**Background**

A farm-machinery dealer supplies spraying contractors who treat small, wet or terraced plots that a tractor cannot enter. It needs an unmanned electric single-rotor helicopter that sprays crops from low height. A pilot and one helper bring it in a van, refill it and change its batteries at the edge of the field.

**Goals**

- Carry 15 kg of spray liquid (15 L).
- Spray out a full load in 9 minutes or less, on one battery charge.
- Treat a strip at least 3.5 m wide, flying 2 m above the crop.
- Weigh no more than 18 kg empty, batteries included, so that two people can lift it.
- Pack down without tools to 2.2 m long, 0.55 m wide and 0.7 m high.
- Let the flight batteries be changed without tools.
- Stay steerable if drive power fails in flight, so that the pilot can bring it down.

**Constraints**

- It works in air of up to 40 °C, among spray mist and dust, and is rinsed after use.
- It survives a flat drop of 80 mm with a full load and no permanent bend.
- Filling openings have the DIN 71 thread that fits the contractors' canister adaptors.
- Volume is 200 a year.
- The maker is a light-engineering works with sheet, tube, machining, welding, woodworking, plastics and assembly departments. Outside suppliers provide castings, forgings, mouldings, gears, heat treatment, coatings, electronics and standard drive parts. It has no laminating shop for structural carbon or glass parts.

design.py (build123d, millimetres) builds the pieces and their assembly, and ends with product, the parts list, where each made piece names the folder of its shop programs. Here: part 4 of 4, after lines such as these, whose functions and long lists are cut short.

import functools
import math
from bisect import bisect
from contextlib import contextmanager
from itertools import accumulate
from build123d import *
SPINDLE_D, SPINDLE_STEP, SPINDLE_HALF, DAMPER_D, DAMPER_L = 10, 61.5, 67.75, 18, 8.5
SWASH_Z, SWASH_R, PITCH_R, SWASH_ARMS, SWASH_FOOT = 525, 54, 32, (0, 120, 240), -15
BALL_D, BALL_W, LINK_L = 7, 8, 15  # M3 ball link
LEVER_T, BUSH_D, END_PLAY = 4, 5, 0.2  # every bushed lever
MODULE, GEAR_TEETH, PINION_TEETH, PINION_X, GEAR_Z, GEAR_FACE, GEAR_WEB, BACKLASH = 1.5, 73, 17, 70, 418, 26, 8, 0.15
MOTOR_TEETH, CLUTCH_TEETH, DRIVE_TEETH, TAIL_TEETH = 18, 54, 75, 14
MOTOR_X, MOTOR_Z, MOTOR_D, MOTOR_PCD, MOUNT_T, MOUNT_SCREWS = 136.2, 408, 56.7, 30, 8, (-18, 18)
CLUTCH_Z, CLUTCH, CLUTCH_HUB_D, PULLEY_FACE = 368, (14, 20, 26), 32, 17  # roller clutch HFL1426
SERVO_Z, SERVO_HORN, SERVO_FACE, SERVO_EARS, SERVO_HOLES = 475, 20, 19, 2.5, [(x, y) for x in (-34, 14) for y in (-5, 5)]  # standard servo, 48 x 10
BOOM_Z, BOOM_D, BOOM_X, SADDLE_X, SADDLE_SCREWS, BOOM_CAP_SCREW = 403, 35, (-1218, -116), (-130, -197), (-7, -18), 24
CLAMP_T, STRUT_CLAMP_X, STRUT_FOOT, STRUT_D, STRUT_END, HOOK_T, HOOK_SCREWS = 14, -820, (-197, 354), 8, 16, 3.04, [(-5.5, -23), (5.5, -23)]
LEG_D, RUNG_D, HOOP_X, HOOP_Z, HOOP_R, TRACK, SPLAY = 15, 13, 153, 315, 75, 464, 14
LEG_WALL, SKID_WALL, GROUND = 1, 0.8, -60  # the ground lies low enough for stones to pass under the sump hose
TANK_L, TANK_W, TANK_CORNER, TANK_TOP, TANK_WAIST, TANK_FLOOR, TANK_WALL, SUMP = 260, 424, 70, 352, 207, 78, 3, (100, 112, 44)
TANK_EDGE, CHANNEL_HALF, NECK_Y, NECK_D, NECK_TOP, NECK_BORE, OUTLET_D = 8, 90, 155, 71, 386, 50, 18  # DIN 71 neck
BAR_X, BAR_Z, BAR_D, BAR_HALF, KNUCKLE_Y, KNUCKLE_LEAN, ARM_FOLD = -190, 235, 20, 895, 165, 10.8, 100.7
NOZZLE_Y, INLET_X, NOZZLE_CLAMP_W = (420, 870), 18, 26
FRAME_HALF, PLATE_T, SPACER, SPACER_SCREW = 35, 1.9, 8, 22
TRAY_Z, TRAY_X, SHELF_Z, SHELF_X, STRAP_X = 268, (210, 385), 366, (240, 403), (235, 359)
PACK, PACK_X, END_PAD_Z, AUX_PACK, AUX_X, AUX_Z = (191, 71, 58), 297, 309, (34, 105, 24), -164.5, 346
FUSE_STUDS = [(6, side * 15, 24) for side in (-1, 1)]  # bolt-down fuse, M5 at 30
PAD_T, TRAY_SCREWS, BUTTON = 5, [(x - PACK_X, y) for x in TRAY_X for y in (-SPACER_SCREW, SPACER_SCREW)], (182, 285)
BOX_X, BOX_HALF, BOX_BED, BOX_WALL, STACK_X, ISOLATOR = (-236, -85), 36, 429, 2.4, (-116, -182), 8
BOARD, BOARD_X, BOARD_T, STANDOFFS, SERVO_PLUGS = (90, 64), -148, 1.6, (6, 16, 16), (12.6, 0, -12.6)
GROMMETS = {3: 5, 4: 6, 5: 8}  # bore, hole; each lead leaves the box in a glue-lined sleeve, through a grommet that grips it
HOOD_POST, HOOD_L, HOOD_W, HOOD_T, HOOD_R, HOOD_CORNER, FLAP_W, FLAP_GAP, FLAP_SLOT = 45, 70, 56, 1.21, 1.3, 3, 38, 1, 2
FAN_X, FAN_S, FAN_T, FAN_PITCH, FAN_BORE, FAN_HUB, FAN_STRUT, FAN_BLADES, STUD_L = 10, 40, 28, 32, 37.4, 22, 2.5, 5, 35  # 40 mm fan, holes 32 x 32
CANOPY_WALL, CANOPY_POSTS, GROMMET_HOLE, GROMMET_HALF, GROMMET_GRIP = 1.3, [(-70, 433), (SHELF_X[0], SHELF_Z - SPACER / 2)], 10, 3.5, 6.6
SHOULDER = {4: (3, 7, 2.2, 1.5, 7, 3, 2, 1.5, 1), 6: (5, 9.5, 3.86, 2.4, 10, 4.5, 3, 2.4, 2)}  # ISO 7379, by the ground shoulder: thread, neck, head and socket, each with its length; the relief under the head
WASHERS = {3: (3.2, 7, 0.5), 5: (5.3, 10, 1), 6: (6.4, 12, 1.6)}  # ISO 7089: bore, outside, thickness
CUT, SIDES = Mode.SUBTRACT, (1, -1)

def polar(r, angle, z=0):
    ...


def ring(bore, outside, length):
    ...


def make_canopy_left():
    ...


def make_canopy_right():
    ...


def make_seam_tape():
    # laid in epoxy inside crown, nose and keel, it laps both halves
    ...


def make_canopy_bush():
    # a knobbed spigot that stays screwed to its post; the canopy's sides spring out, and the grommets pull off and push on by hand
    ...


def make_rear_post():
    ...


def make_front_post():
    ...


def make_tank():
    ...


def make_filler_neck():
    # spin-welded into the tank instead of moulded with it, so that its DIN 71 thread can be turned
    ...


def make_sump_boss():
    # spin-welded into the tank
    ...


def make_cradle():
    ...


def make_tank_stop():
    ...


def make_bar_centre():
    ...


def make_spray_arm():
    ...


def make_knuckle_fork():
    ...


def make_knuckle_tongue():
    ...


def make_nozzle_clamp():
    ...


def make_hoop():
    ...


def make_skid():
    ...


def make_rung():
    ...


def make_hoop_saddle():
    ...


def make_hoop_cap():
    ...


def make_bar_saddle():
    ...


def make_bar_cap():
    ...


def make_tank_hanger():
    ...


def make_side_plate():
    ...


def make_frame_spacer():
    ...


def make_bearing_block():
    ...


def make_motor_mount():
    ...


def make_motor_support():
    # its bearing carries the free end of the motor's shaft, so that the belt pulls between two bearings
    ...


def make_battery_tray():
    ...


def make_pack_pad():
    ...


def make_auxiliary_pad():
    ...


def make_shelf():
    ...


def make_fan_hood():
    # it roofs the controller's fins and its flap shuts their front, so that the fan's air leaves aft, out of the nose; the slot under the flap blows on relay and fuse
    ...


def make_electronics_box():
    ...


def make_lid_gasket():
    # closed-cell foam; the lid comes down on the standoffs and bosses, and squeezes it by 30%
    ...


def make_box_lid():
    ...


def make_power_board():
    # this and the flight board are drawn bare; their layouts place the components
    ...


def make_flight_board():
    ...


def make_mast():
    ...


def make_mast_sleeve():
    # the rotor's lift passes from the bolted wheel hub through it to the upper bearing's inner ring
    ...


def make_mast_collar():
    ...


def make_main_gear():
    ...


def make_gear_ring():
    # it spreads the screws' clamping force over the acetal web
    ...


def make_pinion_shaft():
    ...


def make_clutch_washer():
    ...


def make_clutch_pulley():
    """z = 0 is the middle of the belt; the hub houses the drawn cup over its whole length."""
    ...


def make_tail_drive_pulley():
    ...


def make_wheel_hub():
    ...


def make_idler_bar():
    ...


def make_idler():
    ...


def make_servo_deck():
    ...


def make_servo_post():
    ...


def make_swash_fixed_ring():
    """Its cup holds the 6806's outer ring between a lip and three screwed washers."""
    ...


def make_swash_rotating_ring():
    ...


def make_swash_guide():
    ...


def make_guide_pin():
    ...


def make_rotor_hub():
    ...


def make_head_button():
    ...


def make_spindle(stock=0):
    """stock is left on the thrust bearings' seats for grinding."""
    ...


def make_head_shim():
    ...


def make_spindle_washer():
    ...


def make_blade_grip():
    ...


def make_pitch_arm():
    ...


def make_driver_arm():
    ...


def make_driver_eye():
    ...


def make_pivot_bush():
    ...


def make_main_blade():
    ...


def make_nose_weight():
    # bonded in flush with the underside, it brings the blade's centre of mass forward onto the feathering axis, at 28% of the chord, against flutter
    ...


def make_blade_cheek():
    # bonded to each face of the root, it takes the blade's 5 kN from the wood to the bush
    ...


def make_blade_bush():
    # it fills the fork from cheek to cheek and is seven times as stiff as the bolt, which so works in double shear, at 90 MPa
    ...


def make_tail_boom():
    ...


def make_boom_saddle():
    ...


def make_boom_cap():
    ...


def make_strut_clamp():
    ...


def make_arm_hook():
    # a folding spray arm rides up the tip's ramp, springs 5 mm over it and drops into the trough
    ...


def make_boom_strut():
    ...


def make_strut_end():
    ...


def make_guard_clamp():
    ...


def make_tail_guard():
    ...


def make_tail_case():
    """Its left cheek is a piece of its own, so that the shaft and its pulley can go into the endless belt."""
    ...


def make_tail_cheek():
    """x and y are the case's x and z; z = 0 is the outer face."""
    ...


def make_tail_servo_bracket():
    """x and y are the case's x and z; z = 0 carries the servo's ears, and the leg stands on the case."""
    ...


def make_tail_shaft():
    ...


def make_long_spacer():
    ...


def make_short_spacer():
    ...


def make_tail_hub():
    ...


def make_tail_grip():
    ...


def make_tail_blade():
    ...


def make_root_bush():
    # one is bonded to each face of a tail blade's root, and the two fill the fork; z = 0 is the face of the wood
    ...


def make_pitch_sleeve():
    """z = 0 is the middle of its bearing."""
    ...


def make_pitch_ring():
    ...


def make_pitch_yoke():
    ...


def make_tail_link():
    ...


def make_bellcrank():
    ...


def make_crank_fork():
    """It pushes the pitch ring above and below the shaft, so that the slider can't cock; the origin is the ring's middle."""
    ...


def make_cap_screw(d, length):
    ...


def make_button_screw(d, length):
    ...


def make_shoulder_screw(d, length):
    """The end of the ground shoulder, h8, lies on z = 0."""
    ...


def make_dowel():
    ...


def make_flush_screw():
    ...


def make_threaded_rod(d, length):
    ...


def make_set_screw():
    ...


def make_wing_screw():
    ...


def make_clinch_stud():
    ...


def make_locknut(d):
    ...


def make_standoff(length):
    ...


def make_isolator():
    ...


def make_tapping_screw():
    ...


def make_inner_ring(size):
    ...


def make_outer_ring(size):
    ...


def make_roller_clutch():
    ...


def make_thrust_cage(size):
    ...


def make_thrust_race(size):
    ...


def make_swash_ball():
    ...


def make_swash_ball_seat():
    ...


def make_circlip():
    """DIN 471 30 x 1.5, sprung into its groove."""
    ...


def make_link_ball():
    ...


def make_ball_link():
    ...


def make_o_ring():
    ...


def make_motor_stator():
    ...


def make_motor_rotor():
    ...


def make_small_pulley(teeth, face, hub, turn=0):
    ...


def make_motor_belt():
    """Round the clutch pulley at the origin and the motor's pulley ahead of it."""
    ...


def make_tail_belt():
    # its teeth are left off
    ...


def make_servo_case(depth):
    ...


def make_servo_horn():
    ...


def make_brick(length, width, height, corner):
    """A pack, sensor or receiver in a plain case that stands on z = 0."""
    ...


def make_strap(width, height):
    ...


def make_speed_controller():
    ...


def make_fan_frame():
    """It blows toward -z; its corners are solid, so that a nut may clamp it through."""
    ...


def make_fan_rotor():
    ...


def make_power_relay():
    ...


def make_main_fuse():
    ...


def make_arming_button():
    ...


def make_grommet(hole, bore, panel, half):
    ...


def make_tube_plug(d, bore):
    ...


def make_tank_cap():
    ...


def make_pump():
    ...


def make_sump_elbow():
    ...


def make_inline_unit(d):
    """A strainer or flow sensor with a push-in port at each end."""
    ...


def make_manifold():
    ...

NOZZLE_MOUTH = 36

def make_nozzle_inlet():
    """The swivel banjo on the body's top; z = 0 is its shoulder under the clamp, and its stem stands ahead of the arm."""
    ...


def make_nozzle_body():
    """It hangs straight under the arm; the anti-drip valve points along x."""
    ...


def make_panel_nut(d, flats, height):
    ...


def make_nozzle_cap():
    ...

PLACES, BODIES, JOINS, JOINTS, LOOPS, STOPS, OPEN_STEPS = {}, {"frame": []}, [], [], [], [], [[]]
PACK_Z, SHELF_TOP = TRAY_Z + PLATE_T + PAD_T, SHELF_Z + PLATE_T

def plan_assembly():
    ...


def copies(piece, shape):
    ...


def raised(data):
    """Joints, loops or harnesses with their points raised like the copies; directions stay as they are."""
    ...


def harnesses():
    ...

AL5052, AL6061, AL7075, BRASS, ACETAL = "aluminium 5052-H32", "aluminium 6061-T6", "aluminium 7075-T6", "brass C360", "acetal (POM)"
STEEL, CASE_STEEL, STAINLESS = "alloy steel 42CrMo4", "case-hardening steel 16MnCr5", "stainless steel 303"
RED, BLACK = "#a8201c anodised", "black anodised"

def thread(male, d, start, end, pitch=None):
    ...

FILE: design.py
def shoulder_screw(d, length, grams):
    bolt, reach, _, neck_length = SHOULDER[d][:4]
    return bought(f"shoulder screw {d} x {length}, M{bolt}, {'ISO 7379, ' * (d > 5)}12.9", "alloy steel 12.9", "blackened steel", grams, threads=[thread(True, bolt, (0, 0, -neck_length), (0, 0, -reach))])


def made(folder, material, finish, **more):
    return {"folder": folder, "material": material, "finish": finish, **more}


def bought(name, material, finish, grams, **more):
    return {"bought": name, "material": material, "finish": finish, "grams": grams, **more}


PIECES = {
    "Canopy left": made("canopy_left", "ASA", "white paint"),
    "Canopy right": made("canopy_right", "ASA", "white paint"),
    "Tank": made("tank", "HDPE", "#ecebe0 plastic"),
    "Filler neck": made("filler_neck", "HDPE", "#ecebe0 plastic"),
    "Sump boss": made("sump_boss", "HDPE", "#ecebe0 plastic"),
    "Tank stop": made("tank_stop", ACETAL, "black plastic"),
    "Main gear": made("main_gear", ACETAL, "white plastic"),
    "Cradle": made("cradle", AL6061, "aluminium"),
    "Knuckle fork": made("knuckle_fork", AL6061, "aluminium"),
    "Knuckle tongue": made("knuckle_tongue", AL6061, "aluminium"),
    "Hoop": made("hoop", STEEL, "#d5d8d6 paint"),
    "Skid": made("skid", STEEL, "#d5d8d6 paint"),
    "Rung": made("rung", STEEL, "#d5d8d6 paint"),
    "Guard clamp": made("guard_clamp", AL6061, "aluminium"),
    "Frame spacer": made("frame_spacer", AL6061, "aluminium", threads=[thread(False, 3, (0, side * FRAME_HALF, 0), (0, side * (FRAME_HALF - 7.5), 0)) for side in SIDES]),
    "Bearing block": made("bearing_block", AL6061, "aluminium"),
    "Mast collar": made("mast_collar", AL6061, "aluminium"),
    "Mast sleeve": made("mast_sleeve", AL7075, "aluminium"),
    "Gear ring": made("gear_ring", AL7075, "aluminium"),
    "Clutch pulley": made("clutch_pulley", AL6061, "aluminium"),
    "Tail drive pulley": made("tail_drive_pulley", AL6061, "aluminium"),
    "Wheel hub": made("wheel_hub", AL6061, "aluminium"),
    "Idler bar": made("idler_bar", AL6061, "aluminium"),
    "Idler": made("idler", AL6061, "aluminium"),
    "Rear post": made("rear_post", AL7075, "aluminium", threads=[thread(True, 3, (0, 0, 0), (0, 0, -8))]),
    "Front post": made("front_post", AL7075, "aluminium", threads=[thread(True, 3, (0, 0, 0), (0, 0, -8))]),
    "Tail guard": made("tail_guard", STEEL, "#70746c paint"),
    "Bar centre": made("bar_centre", AL6061, BLACK),
    "Spray arm": made("spray_arm", AL6061, BLACK),
    "Nozzle clamp": made("nozzle_clamp", AL6061, BLACK),
    "Hoop saddle": made("hoop_saddle", AL6061, BLACK),
    "Hoop cap": made("hoop_cap", AL6061, BLACK),
    "Bar saddle": made("bar_saddle", AL6061, BLACK),
    "Bar cap": made("bar_cap", AL6061, BLACK),
    "Tank hanger": made("tank_hanger", AL6061, BLACK),
    "Tail boom": made("tail_boom", AL6061, BLACK),
    "Boom saddle": made("boom_saddle", AL6061, BLACK),
    "Boom cap": made("boom_cap", AL6061, BLACK),
    "Boom strut": made("boom_strut", AL6061, BLACK),
    "Strut end": made("strut_end", AL6061, BLACK),
    "Swash guide": made("swash_guide", AL6061, BLACK),
    "Driver eye": made("driver_eye", AL6061, BLACK),
    "Tail link": made("tail_link", AL6061, BLACK),
    "Bellcrank": made("bellcrank", AL6061, BLACK),
    "Crank fork": made("crank_fork", AL6061, BLACK),
    "Side plate": made("side_plate", AL7075, BLACK),
    "Battery tray": made("battery_tray", AL7075, BLACK),
    "Shelf": made("shelf", AL7075, BLACK),
    "Fan hood": made("fan_hood", AL5052, BLACK),
    "Motor mount": made("motor_mount", AL6061, RED),
    "Motor support": made("motor_support", AL6061, RED),
    "Servo deck": made("servo_deck", AL6061, RED),
    "Servo post": made("servo_post", AL6061, RED),
    "Head button": made("head_button", AL6061, RED),
    "Strut clamp": made("strut_clamp", AL6061, RED),
    "Tail case": made("tail_case", AL6061, RED),
    "Tail cheek": made("tail_cheek", AL6061, RED),
    "Tail servo bracket": made("tail_servo_bracket", AL6061, RED),
    "Pitch ring": made("pitch_ring", AL6061, RED),
    "Pitch yoke": made("pitch_yoke", AL6061, RED),
    "Driver arm": made("driver_arm", AL6061, RED),
    "Swash fixed ring": made("swash_fixed_ring", AL7075, RED, threads=[thread(False, 3, polar(SWASH_R - BALL_W / 2, arm), polar(SWASH_R - BALL_W / 2 - 7, arm)) for arm in SWASH_ARMS]),
    "Swash rotating ring": made("swash_rotating_ring", AL7075, RED),
    "Rotor hub": made("rotor_hub", AL7075, RED),
    "Blade grip": made("blade_grip", AL7075, RED),
    "Pitch arm": made("pitch_arm", AL7075, RED),
    "Tail grip": made("tail_grip", AL7075, RED),
    "Arm hook": made("arm_hook", AL7075, RED),
    "Pack pad": made("pack_pad", "foam", "black rubber"),
    "Auxiliary pad": made("auxiliary_pad", "foam", "black rubber"),
    "End pad": made("auxiliary_pad", "foam", "black rubber"),
    "Lid gasket": made("lid_gasket", "foam", "black rubber"),
    "Electronics box": made("electronics_box", "ASA", "#c4c9cb paint"),
    "Box lid": made("box_lid", "ASA", "#c4c9cb paint"),
    "Power board": made("power_board", "FR4", "green plastic"),
    "Flight board": made("flight_board", "FR4", "green plastic"),
    "Mast": made("mast", STEEL, "nickel steel"),
    "Spindle": made("spindle", STEEL, "nickel steel"),
    "Spindle washer": made("spindle_washer", STEEL, "nickel steel"),
    "Tail shaft": made("tail_shaft", STEEL, "nickel steel"),
    "Tail hub": made("tail_hub", STEEL, "nickel steel"),
    "Pinion shaft": made("pinion_shaft", CASE_STEEL, "blackened steel"),
    "Guide pin": made("guide_pin", STAINLESS, "stainless steel", threads=[thread(True, 3, (0, 0, -7), (0, 0, -13))]),
    "Clutch washer": made("clutch_washer", BRASS, "brass"),
    "Head shim": made("head_shim", BRASS, "brass"),
    "Pivot bush": made("pivot_bush", BRASS, "brass"),
    "Blade bush": made("blade_bush", BRASS, "brass"),
    "Pitch sleeve": made("pitch_sleeve", BRASS, "brass"),
    "Long spacer": made("long_spacer", BRASS, "brass"),
    "Short spacer": made("short_spacer", BRASS, "brass"),
    "Main blade": made("main_blade", "spruce", "#5a5c5e paint"),
    "Nose weight": made("nose_weight", BRASS, "#5a5c5e paint"),
    "Blade cheek": made("blade_cheek", AL7075, "#5a5c5e anodised"),
    "Canopy bush": made("canopy_bush", AL6061, "aluminium"),
    "Tail blade": made("tail_blade", "beech", "#b8baba paint"),
    "Root bush": made("root_bush", AL7075, "aluminium"),
    "Button screw M3x6": {"bought": "ISO7380 M3x6"},
    "Button screw M3x8": {"bought": "ISO7380 M3x8"},
    "Button screw M3x12": {"bought": "ISO7380 M3x12"},
    "Button screw M3x16": {"bought": "ISO7380 M3x16"},
    "Button screw M4x8": {"bought": "ISO7380 M4x8"},
    "Button screw M4x10": {"bought": "ISO7380 M4x10"},
    "Button screw M4x16": {"bought": "ISO7380 M4x16"},
    "Button screw M4x25": {"bought": "ISO7380 M4x25"},
    "Cap screw M3x8": {"bought": "ISO4762 M3x8"},
    "Cap screw M3x10": {"bought": "ISO4762 M3x10"},
    "Cap screw M3x12": {"bought": "ISO4762 M3x12"},
    "Cap screw M3x14": {"bought": "ISO4762 M3x14"},
    "Cap screw M3x16": {"bought": "ISO4762 M3x16"},
    "Cap screw M3x20": {"bought": "ISO4762 M3x20"},
    "Cap screw M3x35": {"bought": "ISO4762 M3x35"},
    "Cap screw M4x12": {"bought": "ISO4762 M4x12"},
    "Cap screw M4x14": {"bought": "ISO4762 M4x14"},
    "Cap screw M4x16": {"bought": "ISO4762 M4x16"},
    "Cap screw M5x16": {"bought": "ISO4762 M5x16"},
    "Shoulder screw 4x18": shoulder_screw(4, 18, 3),
    "Shoulder screw 6x25": shoulder_screw(6, 25, 9.3),
    "Shoulder screw 6x30": shoulder_screw(6, 30, 10.4),
    "Rod M3x16": {"bought": "ROD M3x16"},
    "Rod M3x23": {"bought": "ROD M3x23"},
    "Rod M3x36": {"bought": "ROD M3x36"},
    "Rod M3x50": {"bought": "ROD M3x50"},
    "Flush screw M3x10": {"bought": "ISO10642 M3x10"},
    "Tapping screw": {"bought": "TAPPING 2.9x9.5"},
    "Set screw M4x5": {"bought": "ISO4026 M4x5"},
    "Dowel": {"bought": "ISO2338 3x10"},
    "Clinch stud": {"bought": f"STUD M3x{STUD_L}"},
    "Washer M3": {"bought": "ISO7089 M3"},
    "Washer M5": {"bought": "ISO7089 M5"},
    "Washer M6": {"bought": "ISO7089 M6"},
    "Locknut M3": {"bought": "ISO10511 M3"},
    "Locknut M4": {"bought": "ISO10511 M4"},
    "Locknut M5": {"bought": "ISO7040 M5"},
    "Bearing 6902 outer": {"bought": "BEARING 6902"},
    "Bearing 6902 inner": {"bought": "BEARING 6902"},
    "Bearing 6900 outer": {"bought": "BEARING 6900"},
    "Bearing 6900 inner": {"bought": "BEARING 6900"},
    "Bearing 6800 outer": {"bought": "BEARING 6800"},
    "Bearing 6800 inner": {"bought": "BEARING 6800"},
    "Bearing 625 outer": {"bought": "BEARING 625"},
    "Bearing 625 inner": {"bought": "BEARING 625"},
    "Bearing 626 outer": {"bought": "BEARING 626"},
    "Bearing 626 inner": {"bought": "BEARING 626"},
    "Bearing 688 outer": {"bought": "BEARING 688"},
    "Bearing 688 inner": {"bought": "BEARING 688"},
    "Bearing 6806 outer": bought("sealed thin section ball bearing 30 x 42 x 7", "steel", "steel", 15),
    "Bearing F696 outer": bought("sealed flanged ball bearing 6 x 15 x 5", "steel", "steel", 3),
    "Bearing MR126 outer": bought("sealed ball bearing MR126, 6 x 12 x 4", "steel", "steel", 1.2),
    "Bearing 6806 inner": bought("sealed thin section ball bearing 30 x 42 x 7", "steel", "steel", 9),
    "Bearing F696 inner": bought("sealed flanged ball bearing 6 x 15 x 5", "steel", "steel", 1.3),
    "Bearing MR126 inner": bought("sealed ball bearing MR126, 6 x 12 x 4", "steel", "steel", 0.5),
    "Thrust AXK0821 cage": bought("needle thrust bearing AXK0821 with washers LS and AS, 8 x 21", "steel", "steel", 8),
    "Thrust AXK0821 race": bought("needle thrust bearing AXK0821 with washers LS and AS, 8 x 21", "steel", "steel", 2),
    "Thrust F6 cage": bought("thrust ball bearing F6-12M, 6 x 12 x 4.5", "steel", "steel", 1.3),
    "Thrust F6 race": bought("thrust ball bearing F6-12M, 6 x 12 x 4.5", "steel", "steel", 0.7),
    "Grip shim": bought("shim ring 15 x 19 x 1", "steel", "steel", 0.8),
    "Tail grip shim": bought("shim ring 9 x 12 x 0.5", "steel", "steel", 0.2),
    "Large washer M3": bought("large washer M3, ISO 7093", "steel", "steel", 0.35),
    "Circlip": bought("shaft circlip DIN 471 30 x 1.5, groove 28.6 x 1.6", "spring steel", "blackened spring steel", 3.158),
    "Roller clutch": bought("drawn cup roller clutch with bearings HFL1426, one-way, 17.3 N m", "steel", "steel", 20),
    "Swash ball": bought("spherical plain bearing GE15FW, PTFE-lined, 16 degrees of tilt", "steel", "steel", 27),
    "Swash ball seat": bought("spherical plain bearing GE15FW, PTFE-lined, 16 degrees of tilt", "steel", "steel", 19),
    "Ball link": bought("ball link M3 with 7 mm ball", "PA6-GF30", "black plastic", 0.5, threads=[thread(False, 3, (LINK_L, 0, 0), (LINK_L - 8.6, 0, 0))]),
    "Link ball": bought("ball link M3 with 7 mm ball", "steel", "steel", 1),
    "Slider buffer": {"bought": "ORING 5.5x2"},
    "Wing screw": bought("wing screw M6 x 25, DIN 316, stainless", "stainless steel", "stainless steel", 12, threads=[thread(True, 6, (0, 0, 0), (0, 0, -25))]),
    "Lock washer M6": bought("conical lock washer M6, DIN 6796, stainless", "stainless steel", "stainless steel", 1.4),
    "Short standoff": bought("hexagon standoff M3 x 6, male-female", "aluminium", "aluminium", 0.5, threads=[thread(True, 3, (0, 0, 0), (0, 0, -6)), thread(False, 3, (0, 0, 6), (0, 0, 0.8))]),
    "Long standoff": bought("hexagon standoff M3 x 16, male-female", "aluminium", "aluminium", 1.1, threads=[thread(True, 3, (0, 0, 0), (0, 0, -6)), thread(False, 3, (0, 0, 16), (0, 0, 8))]),
    "Hood standoff": bought(f"hexagon standoff M3 x {HOOD_POST}, male-female", "aluminium", "aluminium", 3.1, threads=[thread(True, 3, (0, 0, 0), (0, 0, -6)), thread(False, 3, (0, 0, HOOD_POST), (0, 0, HOOD_POST - 8))]),
    "Motor stator": bought("brushless outrunner motor 450 KV, 44.4 V, 115 A, 200 A for 2 s, 5100 W, shaft 6 x 44", "steel", BLACK, 330, threads=[thread(False, 4, polar(MOTOR_PCD / 2, 45 + 90 * k), polar(MOTOR_PCD / 2, 45 + 90 * k, 8)) for k in range(4)]),
    "Motor rotor": bought("brushless outrunner motor 450 KV, 44.4 V, 115 A, 200 A for 2 s, 5100 W, shaft 6 x 44", "steel", RED, 240),
    "Motor pulley": bought("timing pulley HTD 5M, 18 teeth, 15 mm belt, bore 6", "aluminium 6061", "aluminium", 30, threads=[thread(False, 4, (0, 3, -13), (0, 9, -13))]),
    "Tail pulley": bought("timing pulley HTD 5M, 14 teeth, 9 mm belt, bore 6", "aluminium 6061", "aluminium", 13, threads=[thread(False, 4, (0, 3, -10), (0, 7.5, -10))]),
    "Motor belt": bought("timing belt round-tooth 5 mm, 15 wide, endless, 325 long, 65 teeth, high-power grade with carbon cord", "rubber", "black rubber", 17, flexible=True),
    "Tail belt": bought("timing belt round-tooth 5 mm, 9 wide, endless, 2735 long, 547 teeth", "rubber", "black rubber", 82, flexible=True),
    "Swash servo": bought("brushless servo standard size, sealed, 7.4 V, 3.2 N m, 0.08 s", "aluminium", "#27404f paint", 68),
    "Swash servo horn": bought("brushless servo standard size, sealed, 7.4 V, 3.2 N m, 0.08 s", "aluminium", RED, 4, threads=[thread(False, 3, (SERVO_HORN, 0, SERVO_FACE), (SERVO_HORN, 0, SERVO_FACE - 4))]),
    "Tail servo": bought("brushless tail servo low profile, sealed, 7.4 V, 1.8 N m, 0.05 s", "aluminium", "#27404f paint", 68),
    "Tail servo horn": bought("brushless tail servo low profile, sealed, 7.4 V, 1.8 N m, 0.05 s", "aluminium", RED, 4, threads=[thread(False, 3, (SERVO_HORN, 0, SERVO_FACE), (SERVO_HORN, 0, SERVO_FACE - 4))]),
    "Flight pack": bought("lithium polymer battery pack 6S 22.2 V 12 Ah 25 C with protection board and thermistor", "lithium polymer", "dark grey plastic", 1670),
    "Auxiliary pack": bought("lithium polymer battery pack 3S 11.1 V 2250 mAh 25 C with protection board and thermistor", "lithium polymer", "black plastic", 185),
    "Pack strap": bought("hook-and-loop strap 20 x 500", "fabric", "black fabric", 9, flexible=True),
    "Auxiliary strap": bought("hook-and-loop strap 20 x 200", "fabric", "black fabric", 3, flexible=True),
    "Speed controller": bought("brushless speed controller with governor, 50 V 200 A, deep-finned for forced air, with a 12 V 1.5 A outlet", "aluminium", BLACK, 290),
    "Fan frame": bought("axial fan 40 x 40 x 28, 12 V 6 W, 17500 rpm, 38 m3/h, 400 Pa, IP68", "PBT-GF30", "black plastic", 42),
    "Fan rotor": bought("axial fan 40 x 40 x 28, 12 V 6 W, 17500 rpm, 38 m3/h, 400 Pa, IP68", "PBT-GF30", "black plastic", 16),
    "Power relay": bought("solid-state anti-spark relay for two packs in series, 60 V 200 A, with voltage and current outputs", "ABS", "black plastic", 80, threads=[thread(True, 5, (x, y, z + 4), (x, y, z + 12)) for x, y, z in FUSE_STUDS]),
    "Main fuse": bought("bolt-down fuse 58 V 150 A, M5", "copper", "copper", 5),
    "Arming button": bought("latching push button 8 mm, sealed, 24 V 1 A", "stainless steel", "stainless steel", 4, threads=[thread(True, 8, (0, 0, 0), (0, 0, -12), 0.75)]),
    "Button nut": bought("panel nut M8 x 0.75", "brass", "nickel steel", 1, threads=[thread(False, 8, (0, 0, 0), (0, 0, 2.5), 0.75)]),
    "Radar": bought("radar altimeter 24 GHz, 5 V 1 W", "ABS", "black plastic", 45),
    "Radio receiver": bought("radio receiver 2.4 GHz, 14 channels, 5 V", "ABS", "black plastic", 15),
    "Satellite receiver": bought("satellite receiver with compass, 5 V", "ABS", "black plastic", 18),
    "Canopy grommet": bought("rubber canopy grommet for a 10 mm hole", "rubber", "white rubber", 0.9),
    "Seam tape": bought("glass cloth tape 25 mm, 0.9 m, wetted with epoxy", "glass fabric", "white fabric", 16, flexible=True),
    "Skid plug": bought("rubber tube plug 15", "rubber", "black rubber", 1.2),
    "Arm plug": bought("rubber tube plug 20", "rubber", "black rubber", 2),
    "Tank cap": bought("vented screw cap DIN 71 with FKM seal", "PP", "white plastic", 28, threads=[thread(False, NECK_D, (0, 0, 0), (0, 0, -23), 6)]),
    "Pump": bought("diaphragm pump 12 V 3 A, 2 l/min, 3 bar, FKM", "PP", "black plastic", 330),
    "Sump elbow": bought("push-in reducing elbow, 12 mm to 8 mm tube, FKM seals", "acetal", "black plastic", 11),
    "Strainer": bought("in-line strainer 50 mesh, push-in 8 mm", "acetal", "black plastic", 12),
    "Flow sensor": bought("in-line turbine flow sensor 5 V, push-in 8 mm", "acetal", "black plastic", 22),
    "Manifold": bought("push-in manifold, 8 mm to 4 x 6 mm", "acetal", "black plastic", 14),
    "Nozzle inlet": bought("spray nozzle with anti-drip valve and 110 degree fan tip, 0.5 l/min, push-in 6 mm", "acetal", "black plastic", 9, threads=[thread(True, 12, (INLET_X, 0, 24), (INLET_X, 0, NOZZLE_MOUTH), 1)]),
    "Nozzle body": bought("spray nozzle with anti-drip valve and 110 degree fan tip, 0.5 l/min, push-in 6 mm", "acetal", "black plastic", 16),
    "Nozzle cap": bought("spray nozzle with anti-drip valve and 110 degree fan tip, 0.5 l/min, push-in 6 mm", "acetal", "#f0c814 plastic", 7),
    "Nozzle nut": bought("panel nut M12 x 1", "acetal", "black plastic", 1, threads=[thread(False, 12, (0, 0, 0), (0, 0, 5), 1)]),
    "Damper": bought("rotor head damper 10 x 18 x 8.5, NBR 90 Shore A", "rubber NBR", "black rubber", 1.8),
    "Cable grommet 3": bought("rubber grommet for a 5 mm hole, 5 x 3, 2.4 mm panel", "rubber", "black rubber", 0.2),
    "Cable grommet 4": bought("rubber grommet for a 6 mm hole, 6 x 4, 2.4 mm panel", "rubber", "black rubber", 0.3),
    "Cable grommet 5": bought("rubber grommet for an 8 mm hole, 8 x 5, 2.4 mm panel", "rubber", "black rubber", 0.5),
    "Isolator": bought("silicone vibration isolator 8 x 8, M3 stud and tapped hole, 10 N/mm", "silicone rubber", "grey rubber", 1.5, threads=[thread(True, 3, (0, 0, 0), (0, 0, -6)), thread(False, 3, (0, 0, ISOLATOR), (0, 0, ISOLATOR - 4))]),
    "Vent membrane": bought("self-adhesive vent patch, 10 mm, microporous membrane on a polyester carrier", "polyester", "white plastic", 0.05),
    "Sealing washer": bought("bonded seal M3, stainless with FKM lip", "stainless steel", "stainless steel", 0.2),
}

if __name__ == "__main__":
    plan_assembly()
    assembly = Compound(children=[
        *copies("Canopy left", make_canopy_left()),  # Canopy left
        *copies("Canopy right", make_canopy_right()),  # Canopy right
        *copies("Tank", make_tank()),  # Tank
        *copies("Filler neck", make_filler_neck()),  # Filler neck
        *copies("Sump boss", make_sump_boss()),  # Sump boss
        *copies("Tank stop", make_tank_stop()),  # Tank stop
        *copies("Main gear", make_main_gear()),  # Main gear
        *copies("Cradle", make_cradle()),  # Cradle
        *copies("Knuckle fork", make_knuckle_fork()),  # Knuckle fork
        *copies("Knuckle tongue", make_knuckle_tongue()),  # Knuckle tongue
        *copies("Hoop", make_hoop()),  # Hoop
        *copies("Skid", make_skid()),  # Skid
        *copies("Rung", make_rung()),  # Rung
        *copies("Guard clamp", make_guard_clamp()),  # Guard clamp
        *copies("Frame spacer", make_frame_spacer()),  # Frame spacer
        *copies("Bearing block", make_bearing_block()),  # Bearing block
        *copies("Mast collar", make_mast_collar()),  # Mast collar
        *copies("Mast sleeve", make_mast_sleeve()),  # Mast sleeve
        *copies("Gear ring", make_gear_ring()),  # Gear ring
        *copies("Clutch pulley", make_clutch_pulley()),  # Clutch pulley
        *copies("Tail drive pulley", make_tail_drive_pulley()),  # Tail drive pulley
        *copies("Wheel hub", make_wheel_hub()),  # Wheel hub
        *copies("Idler bar", make_idler_bar()),  # Idler bar
        *copies("Idler", make_idler()),  # Idler
        *copies("Rear post", make_rear_post()),  # Rear post
        *copies("Front post", make_front_post()),  # Front post
        *copies("Tail guard", make_tail_guard()),  # Tail guard
        *copies("Bar centre", make_bar_centre()),  # Bar centre
        *copies("Spray arm", make_spray_arm()),  # Spray arm
        *copies("Nozzle clamp", make_nozzle_clamp()),  # Nozzle clamp
        *copies("Hoop saddle", make_hoop_saddle()),  # Hoop saddle
        *copies("Hoop cap", make_hoop_cap()),  # Hoop cap
        *copies("Bar saddle", make_bar_saddle()),  # Bar saddle
        *copies("Bar cap", make_bar_cap()),  # Bar cap
        *copies("Tank hanger", make_tank_hanger()),  # Tank hanger
        *copies("Tail boom", make_tail_boom()),  # Tail boom
        *copies("Boom saddle", make_boom_saddle()),  # Boom saddle
        *copies("Boom cap", make_boom_cap()),  # Boom cap
        *copies("Boom strut", make_boom_strut()),  # Boom strut
        *copies("Strut end", make_strut_end()),  # Strut end
        *copies("Swash guide", make_swash_guide()),  # Swash guide
        *copies("Driver eye", make_driver_eye()),  # Driver eye
        *copies("Tail link", make_tail_link()),  # Tail link
        *copies("Bellcrank", make_bellcrank()),  # Bellcrank
        *copies("Crank fork", make_crank_fork()),  # Crank fork
        *copies("Side plate", make_side_plate()),  # Side plate
        *copies("Battery tray", make_battery_tray()),  # Battery tray
        *copies("Shelf", make_shelf()),  # Shelf
        *copies("Fan hood", make_fan_hood()),  # Fan hood
        *copies("Motor mount", make_motor_mount()),  # Motor mount
        *copies("Motor support", make_motor_support()),  # Motor support
        *copies("Servo deck", make_servo_deck()),  # Servo deck
        *copies("Servo post", make_servo_post()),  # Servo post
        *copies("Head button", make_head_button()),  # Head button
        *copies("Strut clamp", make_strut_clamp()),  # Strut clamp
        *copies("Tail case", make_tail_case()),  # Tail case
        *copies("Tail cheek", make_tail_cheek()),  # Tail cheek
        *copies("Tail servo bracket", make_tail_servo_bracket()),  # Tail servo bracket
        *copies("Pitch ring", make_pitch_ring()),  # Pitch ring
        *copies("Pitch yoke", make_pitch_yoke()),  # Pitch yoke
        *copies("Driver arm", make_driver_arm()),  # Driver arm
        *copies("Swash fixed ring", make_swash_fixed_ring()),  # Swash fixed ring
        *copies("Swash rotating ring", make_swash_rotating_ring()),  # Swash rotating ring
        *copies("Rotor hub", make_rotor_hub()),  # Rotor hub
        *copies("Blade grip", make_blade_grip()),  # Blade grip
        *copies("Pitch arm", make_pitch_arm()),  # Pitch arm
        *copies("Tail grip", make_tail_grip()),  # Tail grip
        *copies("Arm hook", make_arm_hook()),  # Arm hook
        *copies("Pack pad", make_pack_pad()),  # Pack pad
        *copies("Auxiliary pad", make_auxiliary_pad()),  # Auxiliary pad
        *copies("End pad", make_auxiliary_pad()),  # End pad
        *copies("Lid gasket", make_lid_gasket()),  # Lid gasket
        *copies("Electronics box", make_electronics_box()),  # Electronics box
        *copies("Box lid", make_box_lid()),  # Box lid
        *copies("Power board", make_power_board()),  # Power board
        *copies("Flight board", make_flight_board()),  # Flight board
        *copies("Mast", make_mast()),  # Mast
        *copies("Spindle", make_spindle()),  # Spindle
        *copies("Spindle washer", make_spindle_washer()),  # Spindle washer
        *copies("Tail shaft", make_tail_shaft()),  # Tail shaft
        *copies("Tail hub", make_tail_hub()),  # Tail hub
        *copies("Pinion shaft", make_pinion_shaft()),  # Pinion shaft
        *copies("Guide pin", make_guide_pin()),  # Guide pin
        *copies("Clutch washer", make_clutch_washer()),  # Clutch washer
        *copies("Head shim", make_head_shim()),  # Head shim
        *copies("Pivot bush", make_pivot_bush()),  # Pivot bush
        *copies("Blade bush", make_blade_bush()),  # Blade bush
        *copies("Pitch sleeve", make_pitch_sleeve()),  # Pitch sleeve
        *copies("Long spacer", make_long_spacer()),  # Long spacer
        *copies("Short spacer", make_short_spacer()),  # Short spacer
        *copies("Main blade", make_main_blade()),  # Main blade
        *copies("Nose weight", make_nose_weight()),  # Nose weight
        *copies("Blade cheek", make_blade_cheek()),  # Blade cheek
        *copies("Canopy bush", make_canopy_bush()),  # Canopy bush
        *copies("Tail blade", make_tail_blade()),  # Tail blade
        *copies("Root bush", make_root_bush()),  # Root bush
        *copies("Button screw M3x6", make_button_screw(3, 6)),  # Button screw M3x6
        *copies("Button screw M3x8", make_button_screw(3, 8)),  # Button screw M3x8
        *copies("Button screw M3x12", make_button_screw(3, 12)),  # Button screw M3x12
        *copies("Button screw M3x16", make_button_screw(3, 16)),  # Button screw M3x16
        *copies("Button screw M4x8", make_button_screw(4, 8)),  # Button screw M4x8
        *copies("Button screw M4x10", make_button_screw(4, 10)),  # Button screw M4x10
        *copies("Button screw M4x16", make_button_screw(4, 16)),  # Button screw M4x16
        *copies("Button screw M4x25", make_button_screw(4, 25)),  # Button screw M4x25
        *copies("Cap screw M3x8", make_cap_screw(3, 8)),  # Cap screw M3x8
        *copies("Cap screw M3x10", make_cap_screw(3, 10)),  # Cap screw M3x10
        *copies("Cap screw M3x12", make_cap_screw(3, 12)),  # Cap screw M3x12
        *copies("Cap screw M3x14", make_cap_screw(3, 14)),  # Cap screw M3x14
        *copies("Cap screw M3x16", make_cap_screw(3, 16)),  # Cap screw M3x16
        *copies("Cap screw M3x20", make_cap_screw(3, 20)),  # Cap screw M3x20
        *copies("Cap screw M3x35", make_cap_screw(3, 35)),  # Cap screw M3x35
        *copies("Cap screw M4x12", make_cap_screw(4, 12)),  # Cap screw M4x12
        *copies("Cap screw M4x14", make_cap_screw(4, 14)),  # Cap screw M4x14
        *copies("Cap screw M4x16", make_cap_screw(4, 16)),  # Cap screw M4x16
        *copies("Cap screw M5x16", make_cap_screw(5, 16)),  # Cap screw M5x16
        *copies("Shoulder screw 4x18", make_shoulder_screw(4, 18)),  # Shoulder screw 4x18
        *copies("Shoulder screw 6x25", make_shoulder_screw(6, 25)),  # Shoulder screw 6x25
        *copies("Shoulder screw 6x30", make_shoulder_screw(6, 30)),  # Shoulder screw 6x30
        *copies("Rod M3x16", make_threaded_rod(3, 16)),  # Rod M3x16
        *copies("Rod M3x23", make_threaded_rod(3, 23)),  # Rod M3x23
        *copies("Rod M3x36", make_threaded_rod(3, 36)),  # Rod M3x36
        *copies("Rod M3x50", make_threaded_rod(3, 50)),  # Rod M3x50
        *copies("Flush screw M3x10", make_flush_screw()),  # Flush screw M3x10
        *copies("Tapping screw", make_tapping_screw()),  # Tapping screw
        *copies("Set screw M4x5", make_set_screw()),  # Set screw M4x5
        *copies("Dowel", make_dowel()),  # Dowel
        *copies("Clinch stud", make_clinch_stud()),  # Clinch stud
        *copies("Washer M3", ring(*WASHERS[3])),  # Washer M3
        *copies("Washer M5", ring(*WASHERS[5])),  # Washer M5
        *copies("Washer M6", ring(*WASHERS[6])),  # Washer M6
        *copies("Locknut M3", make_locknut(3)),  # Locknut M3
        *copies("Locknut M4", make_locknut(4)),  # Locknut M4
        *copies("Locknut M5", make_locknut(5)),  # Locknut M5
        *copies("Bearing 6902 outer", make_outer_ring("6902")),  # Bearing 6902 outer
        *copies("Bearing 6902 inner", make_inner_ring("6902")),  # Bearing 6902 inner
        *copies("Bearing 6900 outer", make_outer_ring("6900")),  # Bearing 6900 outer
        *copies("Bearing 6900 inner", make_inner_ring("6900")),  # Bearing 6900 inner
        *copies("Bearing 6800 outer", make_outer_ring("6800")),  # Bearing 6800 outer
        *copies("Bearing 6800 inner", make_inner_ring("6800")),  # Bearing 6800 inner
        *copies("Bearing 625 outer", make_outer_ring("625")),  # Bearing 625 outer
        *copies("Bearing 625 inner", make_inner_ring("625")),  # Bearing 625 inner
        *copies("Bearing 626 outer", make_outer_ring("626")),  # Bearing 626 outer
        *copies("Bearing 626 inner", make_inner_ring("626")),  # Bearing 626 inner
        *copies("Bearing 688 outer", make_outer_ring("688")),  # Bearing 688 outer
        *copies("Bearing 688 inner", make_inner_ring("688")),  # Bearing 688 inner
        *copies("Bearing 6806 outer", make_outer_ring("6806")),  # Bearing 6806 outer
        *copies("Bearing F696 outer", make_outer_ring("F696")),  # Bearing F696 outer
        *copies("Bearing MR126 outer", make_outer_ring("MR126")),  # Bearing MR126 outer

        *copies("Bearing 6806 inner", make_inner_ring("6806")),  # Bearing 6806 inner
        *copies("Bearing F696 inner", make_inner_ring("F696")),  # Bearing F696 inner
        *copies("Bearing MR126 inner", make_inner_ring("MR126")),  # Bearing MR126 inner
        *copies("Thrust AXK0821 cage", make_thrust_cage("AXK0821")),  # Thrust AXK0821 cage
        *copies("Thrust AXK0821 race", make_thrust_race("AXK0821")),  # Thrust AXK0821 race
        *copies("Thrust F6 cage", make_thrust_cage("F6")),  # Thrust F6 cage
        *copies("Thrust F6 race", make_thrust_race("F6")),  # Thrust F6 race
        *copies("Grip shim", ring(15, 18.9, 1)),  # Grip shim
        *copies("Tail grip shim", ring(9, 11.9, 0.5)),  # Tail grip shim
        *copies("Large washer M3", ring(3.2, 9, 0.8)),  # Large washer M3
        *copies("Circlip", make_circlip()),  # Circlip
        *copies("Roller clutch", make_roller_clutch()),  # Roller clutch
        *copies("Swash ball", make_swash_ball()),  # Swash ball
        *copies("Swash ball seat", make_swash_ball_seat()),  # Swash ball seat
        *copies("Ball link", make_ball_link()),  # Ball link
        *copies("Link ball", make_link_ball()),  # Link ball
        *copies("Slider buffer", make_o_ring()),  # Slider buffer
        *copies("Wing screw", make_wing_screw()),  # Wing screw
        *copies("Lock washer M6", ring(6.4, 14, 1.5)),  # Lock washer M6
        *copies("Short standoff", make_standoff(STANDOFFS[0])),  # Short standoff
        *copies("Long standoff", make_standoff(STANDOFFS[1])),  # Long standoff
        *copies("Hood standoff", make_standoff(HOOD_POST)),  # Hood standoff
        *copies("Motor stator", make_motor_stator()),  # Motor stator
        *copies("Motor rotor", make_motor_rotor()),  # Motor rotor
        *copies("Motor pulley", make_small_pulley(MOTOR_TEETH, PULLEY_FACE, 18, 180 / MOTOR_TEETH)),  # Motor pulley
        *copies("Tail pulley", make_small_pulley(TAIL_TEETH, 11, 15)),  # Tail pulley
        *copies("Motor belt", make_motor_belt()),  # Motor belt
        *copies("Tail belt", make_tail_belt()),  # Tail belt
        *copies("Swash servo", make_servo_case(26.7)),  # Swash servo
        *copies("Swash servo horn", make_servo_horn()),  # Swash servo horn
        *copies("Tail servo", make_servo_case(15)),  # Tail servo
        *copies("Tail servo horn", make_servo_horn()),  # Tail servo horn
        *copies("Flight pack", make_brick(*PACK, 4)),  # Flight pack
        *copies("Auxiliary pack", make_brick(*AUX_PACK, 3)),  # Auxiliary pack
        *copies("Pack strap", make_strap(2 * PACK[1] + 1, PACK_Z + PACK[2] - TRAY_Z)),  # Pack strap
        *copies("Auxiliary strap", make_strap(AUX_PACK[0], AUX_PACK[2] + PAD_T + SPACER)),  # Auxiliary strap
        *copies("Speed controller", make_speed_controller()),  # Speed controller
        *copies("Fan frame", make_fan_frame()),  # Fan frame
        *copies("Fan rotor", make_fan_rotor()),  # Fan rotor
        *copies("Power relay", make_power_relay()),  # Power relay
        *copies("Main fuse", make_main_fuse()),  # Main fuse
        *copies("Arming button", make_arming_button()),  # Arming button
        *copies("Button nut", make_panel_nut(8, 11, 2.5)),  # Button nut
        *copies("Radar", make_brick(92, 63, 6, 1)),  # Radar
        *copies("Radio receiver", make_brick(46.7, 25.5, 13.6, 1)),  # Radio receiver
        *copies("Satellite receiver", make_brick(32, 36, 9, 2)),  # Satellite receiver
        *copies("Canopy grommet", make_grommet(GROMMET_HOLE, BUSH_D, 2.4, GROMMET_HALF)),  # Canopy grommet
        *copies("Seam tape", make_seam_tape()),  # Seam tape
        *copies("Skid plug", make_tube_plug(LEG_D, LEG_D - 2 * SKID_WALL + 0.5)),  # Skid plug
        *copies("Arm plug", make_tube_plug(BAR_D, BAR_D - 1.5)),  # Arm plug
        *copies("Tank cap", make_tank_cap()),  # Tank cap
        *copies("Pump", make_pump()),  # Pump
        *copies("Sump elbow", make_sump_elbow()),  # Sump elbow
        *copies("Strainer", make_inline_unit(22)),  # Strainer
        *copies("Flow sensor", make_inline_unit(28)),  # Flow sensor
        *copies("Manifold", make_manifold()),  # Manifold
        *copies("Nozzle inlet", make_nozzle_inlet()),  # Nozzle inlet
        *copies("Nozzle body", make_nozzle_body()),  # Nozzle body
        *copies("Nozzle cap", make_nozzle_cap()),  # Nozzle cap
        *copies("Nozzle nut", make_panel_nut(12, 16, 5)),  # Nozzle nut
        *copies("Damper", ring(SPINDLE_D, DAMPER_D + 0.3, DAMPER_L)),  # Damper
        *copies("Cable grommet 3", make_grommet(GROMMETS[3], 3, BOX_WALL, 2.6)),  # Cable grommet 3
        *copies("Cable grommet 4", make_grommet(GROMMETS[4], 4, BOX_WALL, 2.6)),  # Cable grommet 4
        *copies("Cable grommet 5", make_grommet(GROMMETS[5], 5, BOX_WALL, 2.6)),  # Cable grommet 5
        *copies("Isolator", make_isolator()),  # Isolator
        *copies("Vent membrane", Cylinder(5, 0.3, align=(Align.CENTER, Align.CENTER, Align.MIN))),  # Vent membrane
        *copies("Sealing washer", ring(3.2, 7.5, 1)),  # Sealing washer
    ])

    product = {
        "name": "Single-rotor crop-spraying helicopter",
        "yearly": 200,
        "pieces": PIECES,
        "bodies": BODIES,
        "joins": JOINS,
        "joints": raised(JOINTS),
        "stops": STOPS,
        "loops": raised(LOOPS),
        "couples": [
            {"follows": "pinion", "drive": "main rotor", "ratio": GEAR_TEETH / PINION_TEETH, "between": ["Pinion shaft-1", "Main gear-1"]},
            {"follows": "clutch", "drive": "pinion", "ratio": 1, "between": ["Roller clutch-1", "Pinion shaft-1"], "friction": True},  # rollers that wedge under drive and overrun in autorotation
            {"follows": "motor", "drive": "clutch", "between": ["Motor pulley-1", "Clutch pulley-1"], "belt": "Motor belt-1"},
            {"follows": "tail rotor", "drive": "main rotor", "ratio": DRIVE_TEETH / TAIL_TEETH, "between": ["Tail pulley-1", "Tail drive pulley-1"], "belt": "Tail belt-1"},
            {"follows": "left idler", "drive": "main rotor", "between": ["Idler-1", "Tail drive pulley-1"], "belt": "Tail belt-1", "crossed": True},
            {"follows": "right idler", "drive": "main rotor", "between": ["Idler-2", "Tail drive pulley-1"], "belt": "Tail belt-1", "crossed": True},
        ],
        # The motor gives 2.4 N m at 115 A and 4.2 at the controller's 200 A; belt and gears reduce 12.9 to 1 and pass 93%.
        "drives": [
            {"joint": "main rotor", "by": ["Motor stator-1", "Motor rotor-1"], "rated": 29, "peak": 50, "speed": 7800},
            *[{"joint": name, "by": [f"Swash servo-{k}", f"Swash servo horn-{k}"], "rated": 1.1, "peak": 3.2, "speed": 750} for k, name in enumerate(("front servo", "left servo", "right servo"), 1)],
            {"joint": "tail servo", "by": ["Tail servo-1", "Tail servo horn-1"], "rated": 0.6, "peak": 1.8, "speed": 1200},
        ],
        "tools": [{"on": "Tank-1", "at": [0, 0, TANK_WAIST - GROUND], "payload_kg": 15}],
        "balances": True,
        "carries": [{"on": ["Tank-1"], "newtons": 150}],
        "cables": [{"d": 1, "finish": "white rubber", "through": [["frame", [STRUT_CLAMP_X - CLAMP_T / 2 - HOOK_T - 0.6, side * 41, BOOM_Z - 63 - GROUND], [0, -1, 0]] for side in SIDES]}],  # a band across the hook
        "harnesses": raised(harnesses()),
        "order": OPEN_STEPS[0],
        "show": [
            {"move": {"main rotor": 180, "front servo": -8, "left servo": -8, "right servo": -8}, "seconds": 1.2},
            {"move": {"main rotor": 540, "front servo": 13, "left servo": 13, "right servo": 13, "tail servo": 20}, "seconds": 1.2, "steady": True},
            {"move": {"main rotor": 900, "front servo": -18, "left servo": 15, "right servo": 15, "tail servo": 10}, "seconds": 1.2, "steady": True},
            {"move": {"main rotor": 1260, "front servo": 3, "left servo": -16, "right servo": 22, "tail servo": -25}, "seconds": 1.2, "steady": True},
            {"move": {"main rotor": 1620, "front servo": 0, "left servo": 0, "right servo": 0, "tail servo": 0}, "seconds": 1.2, "steady": True},
        ],
        "spec": {
            "grams": 15700,
            "volts": 44.4,
        },
    }
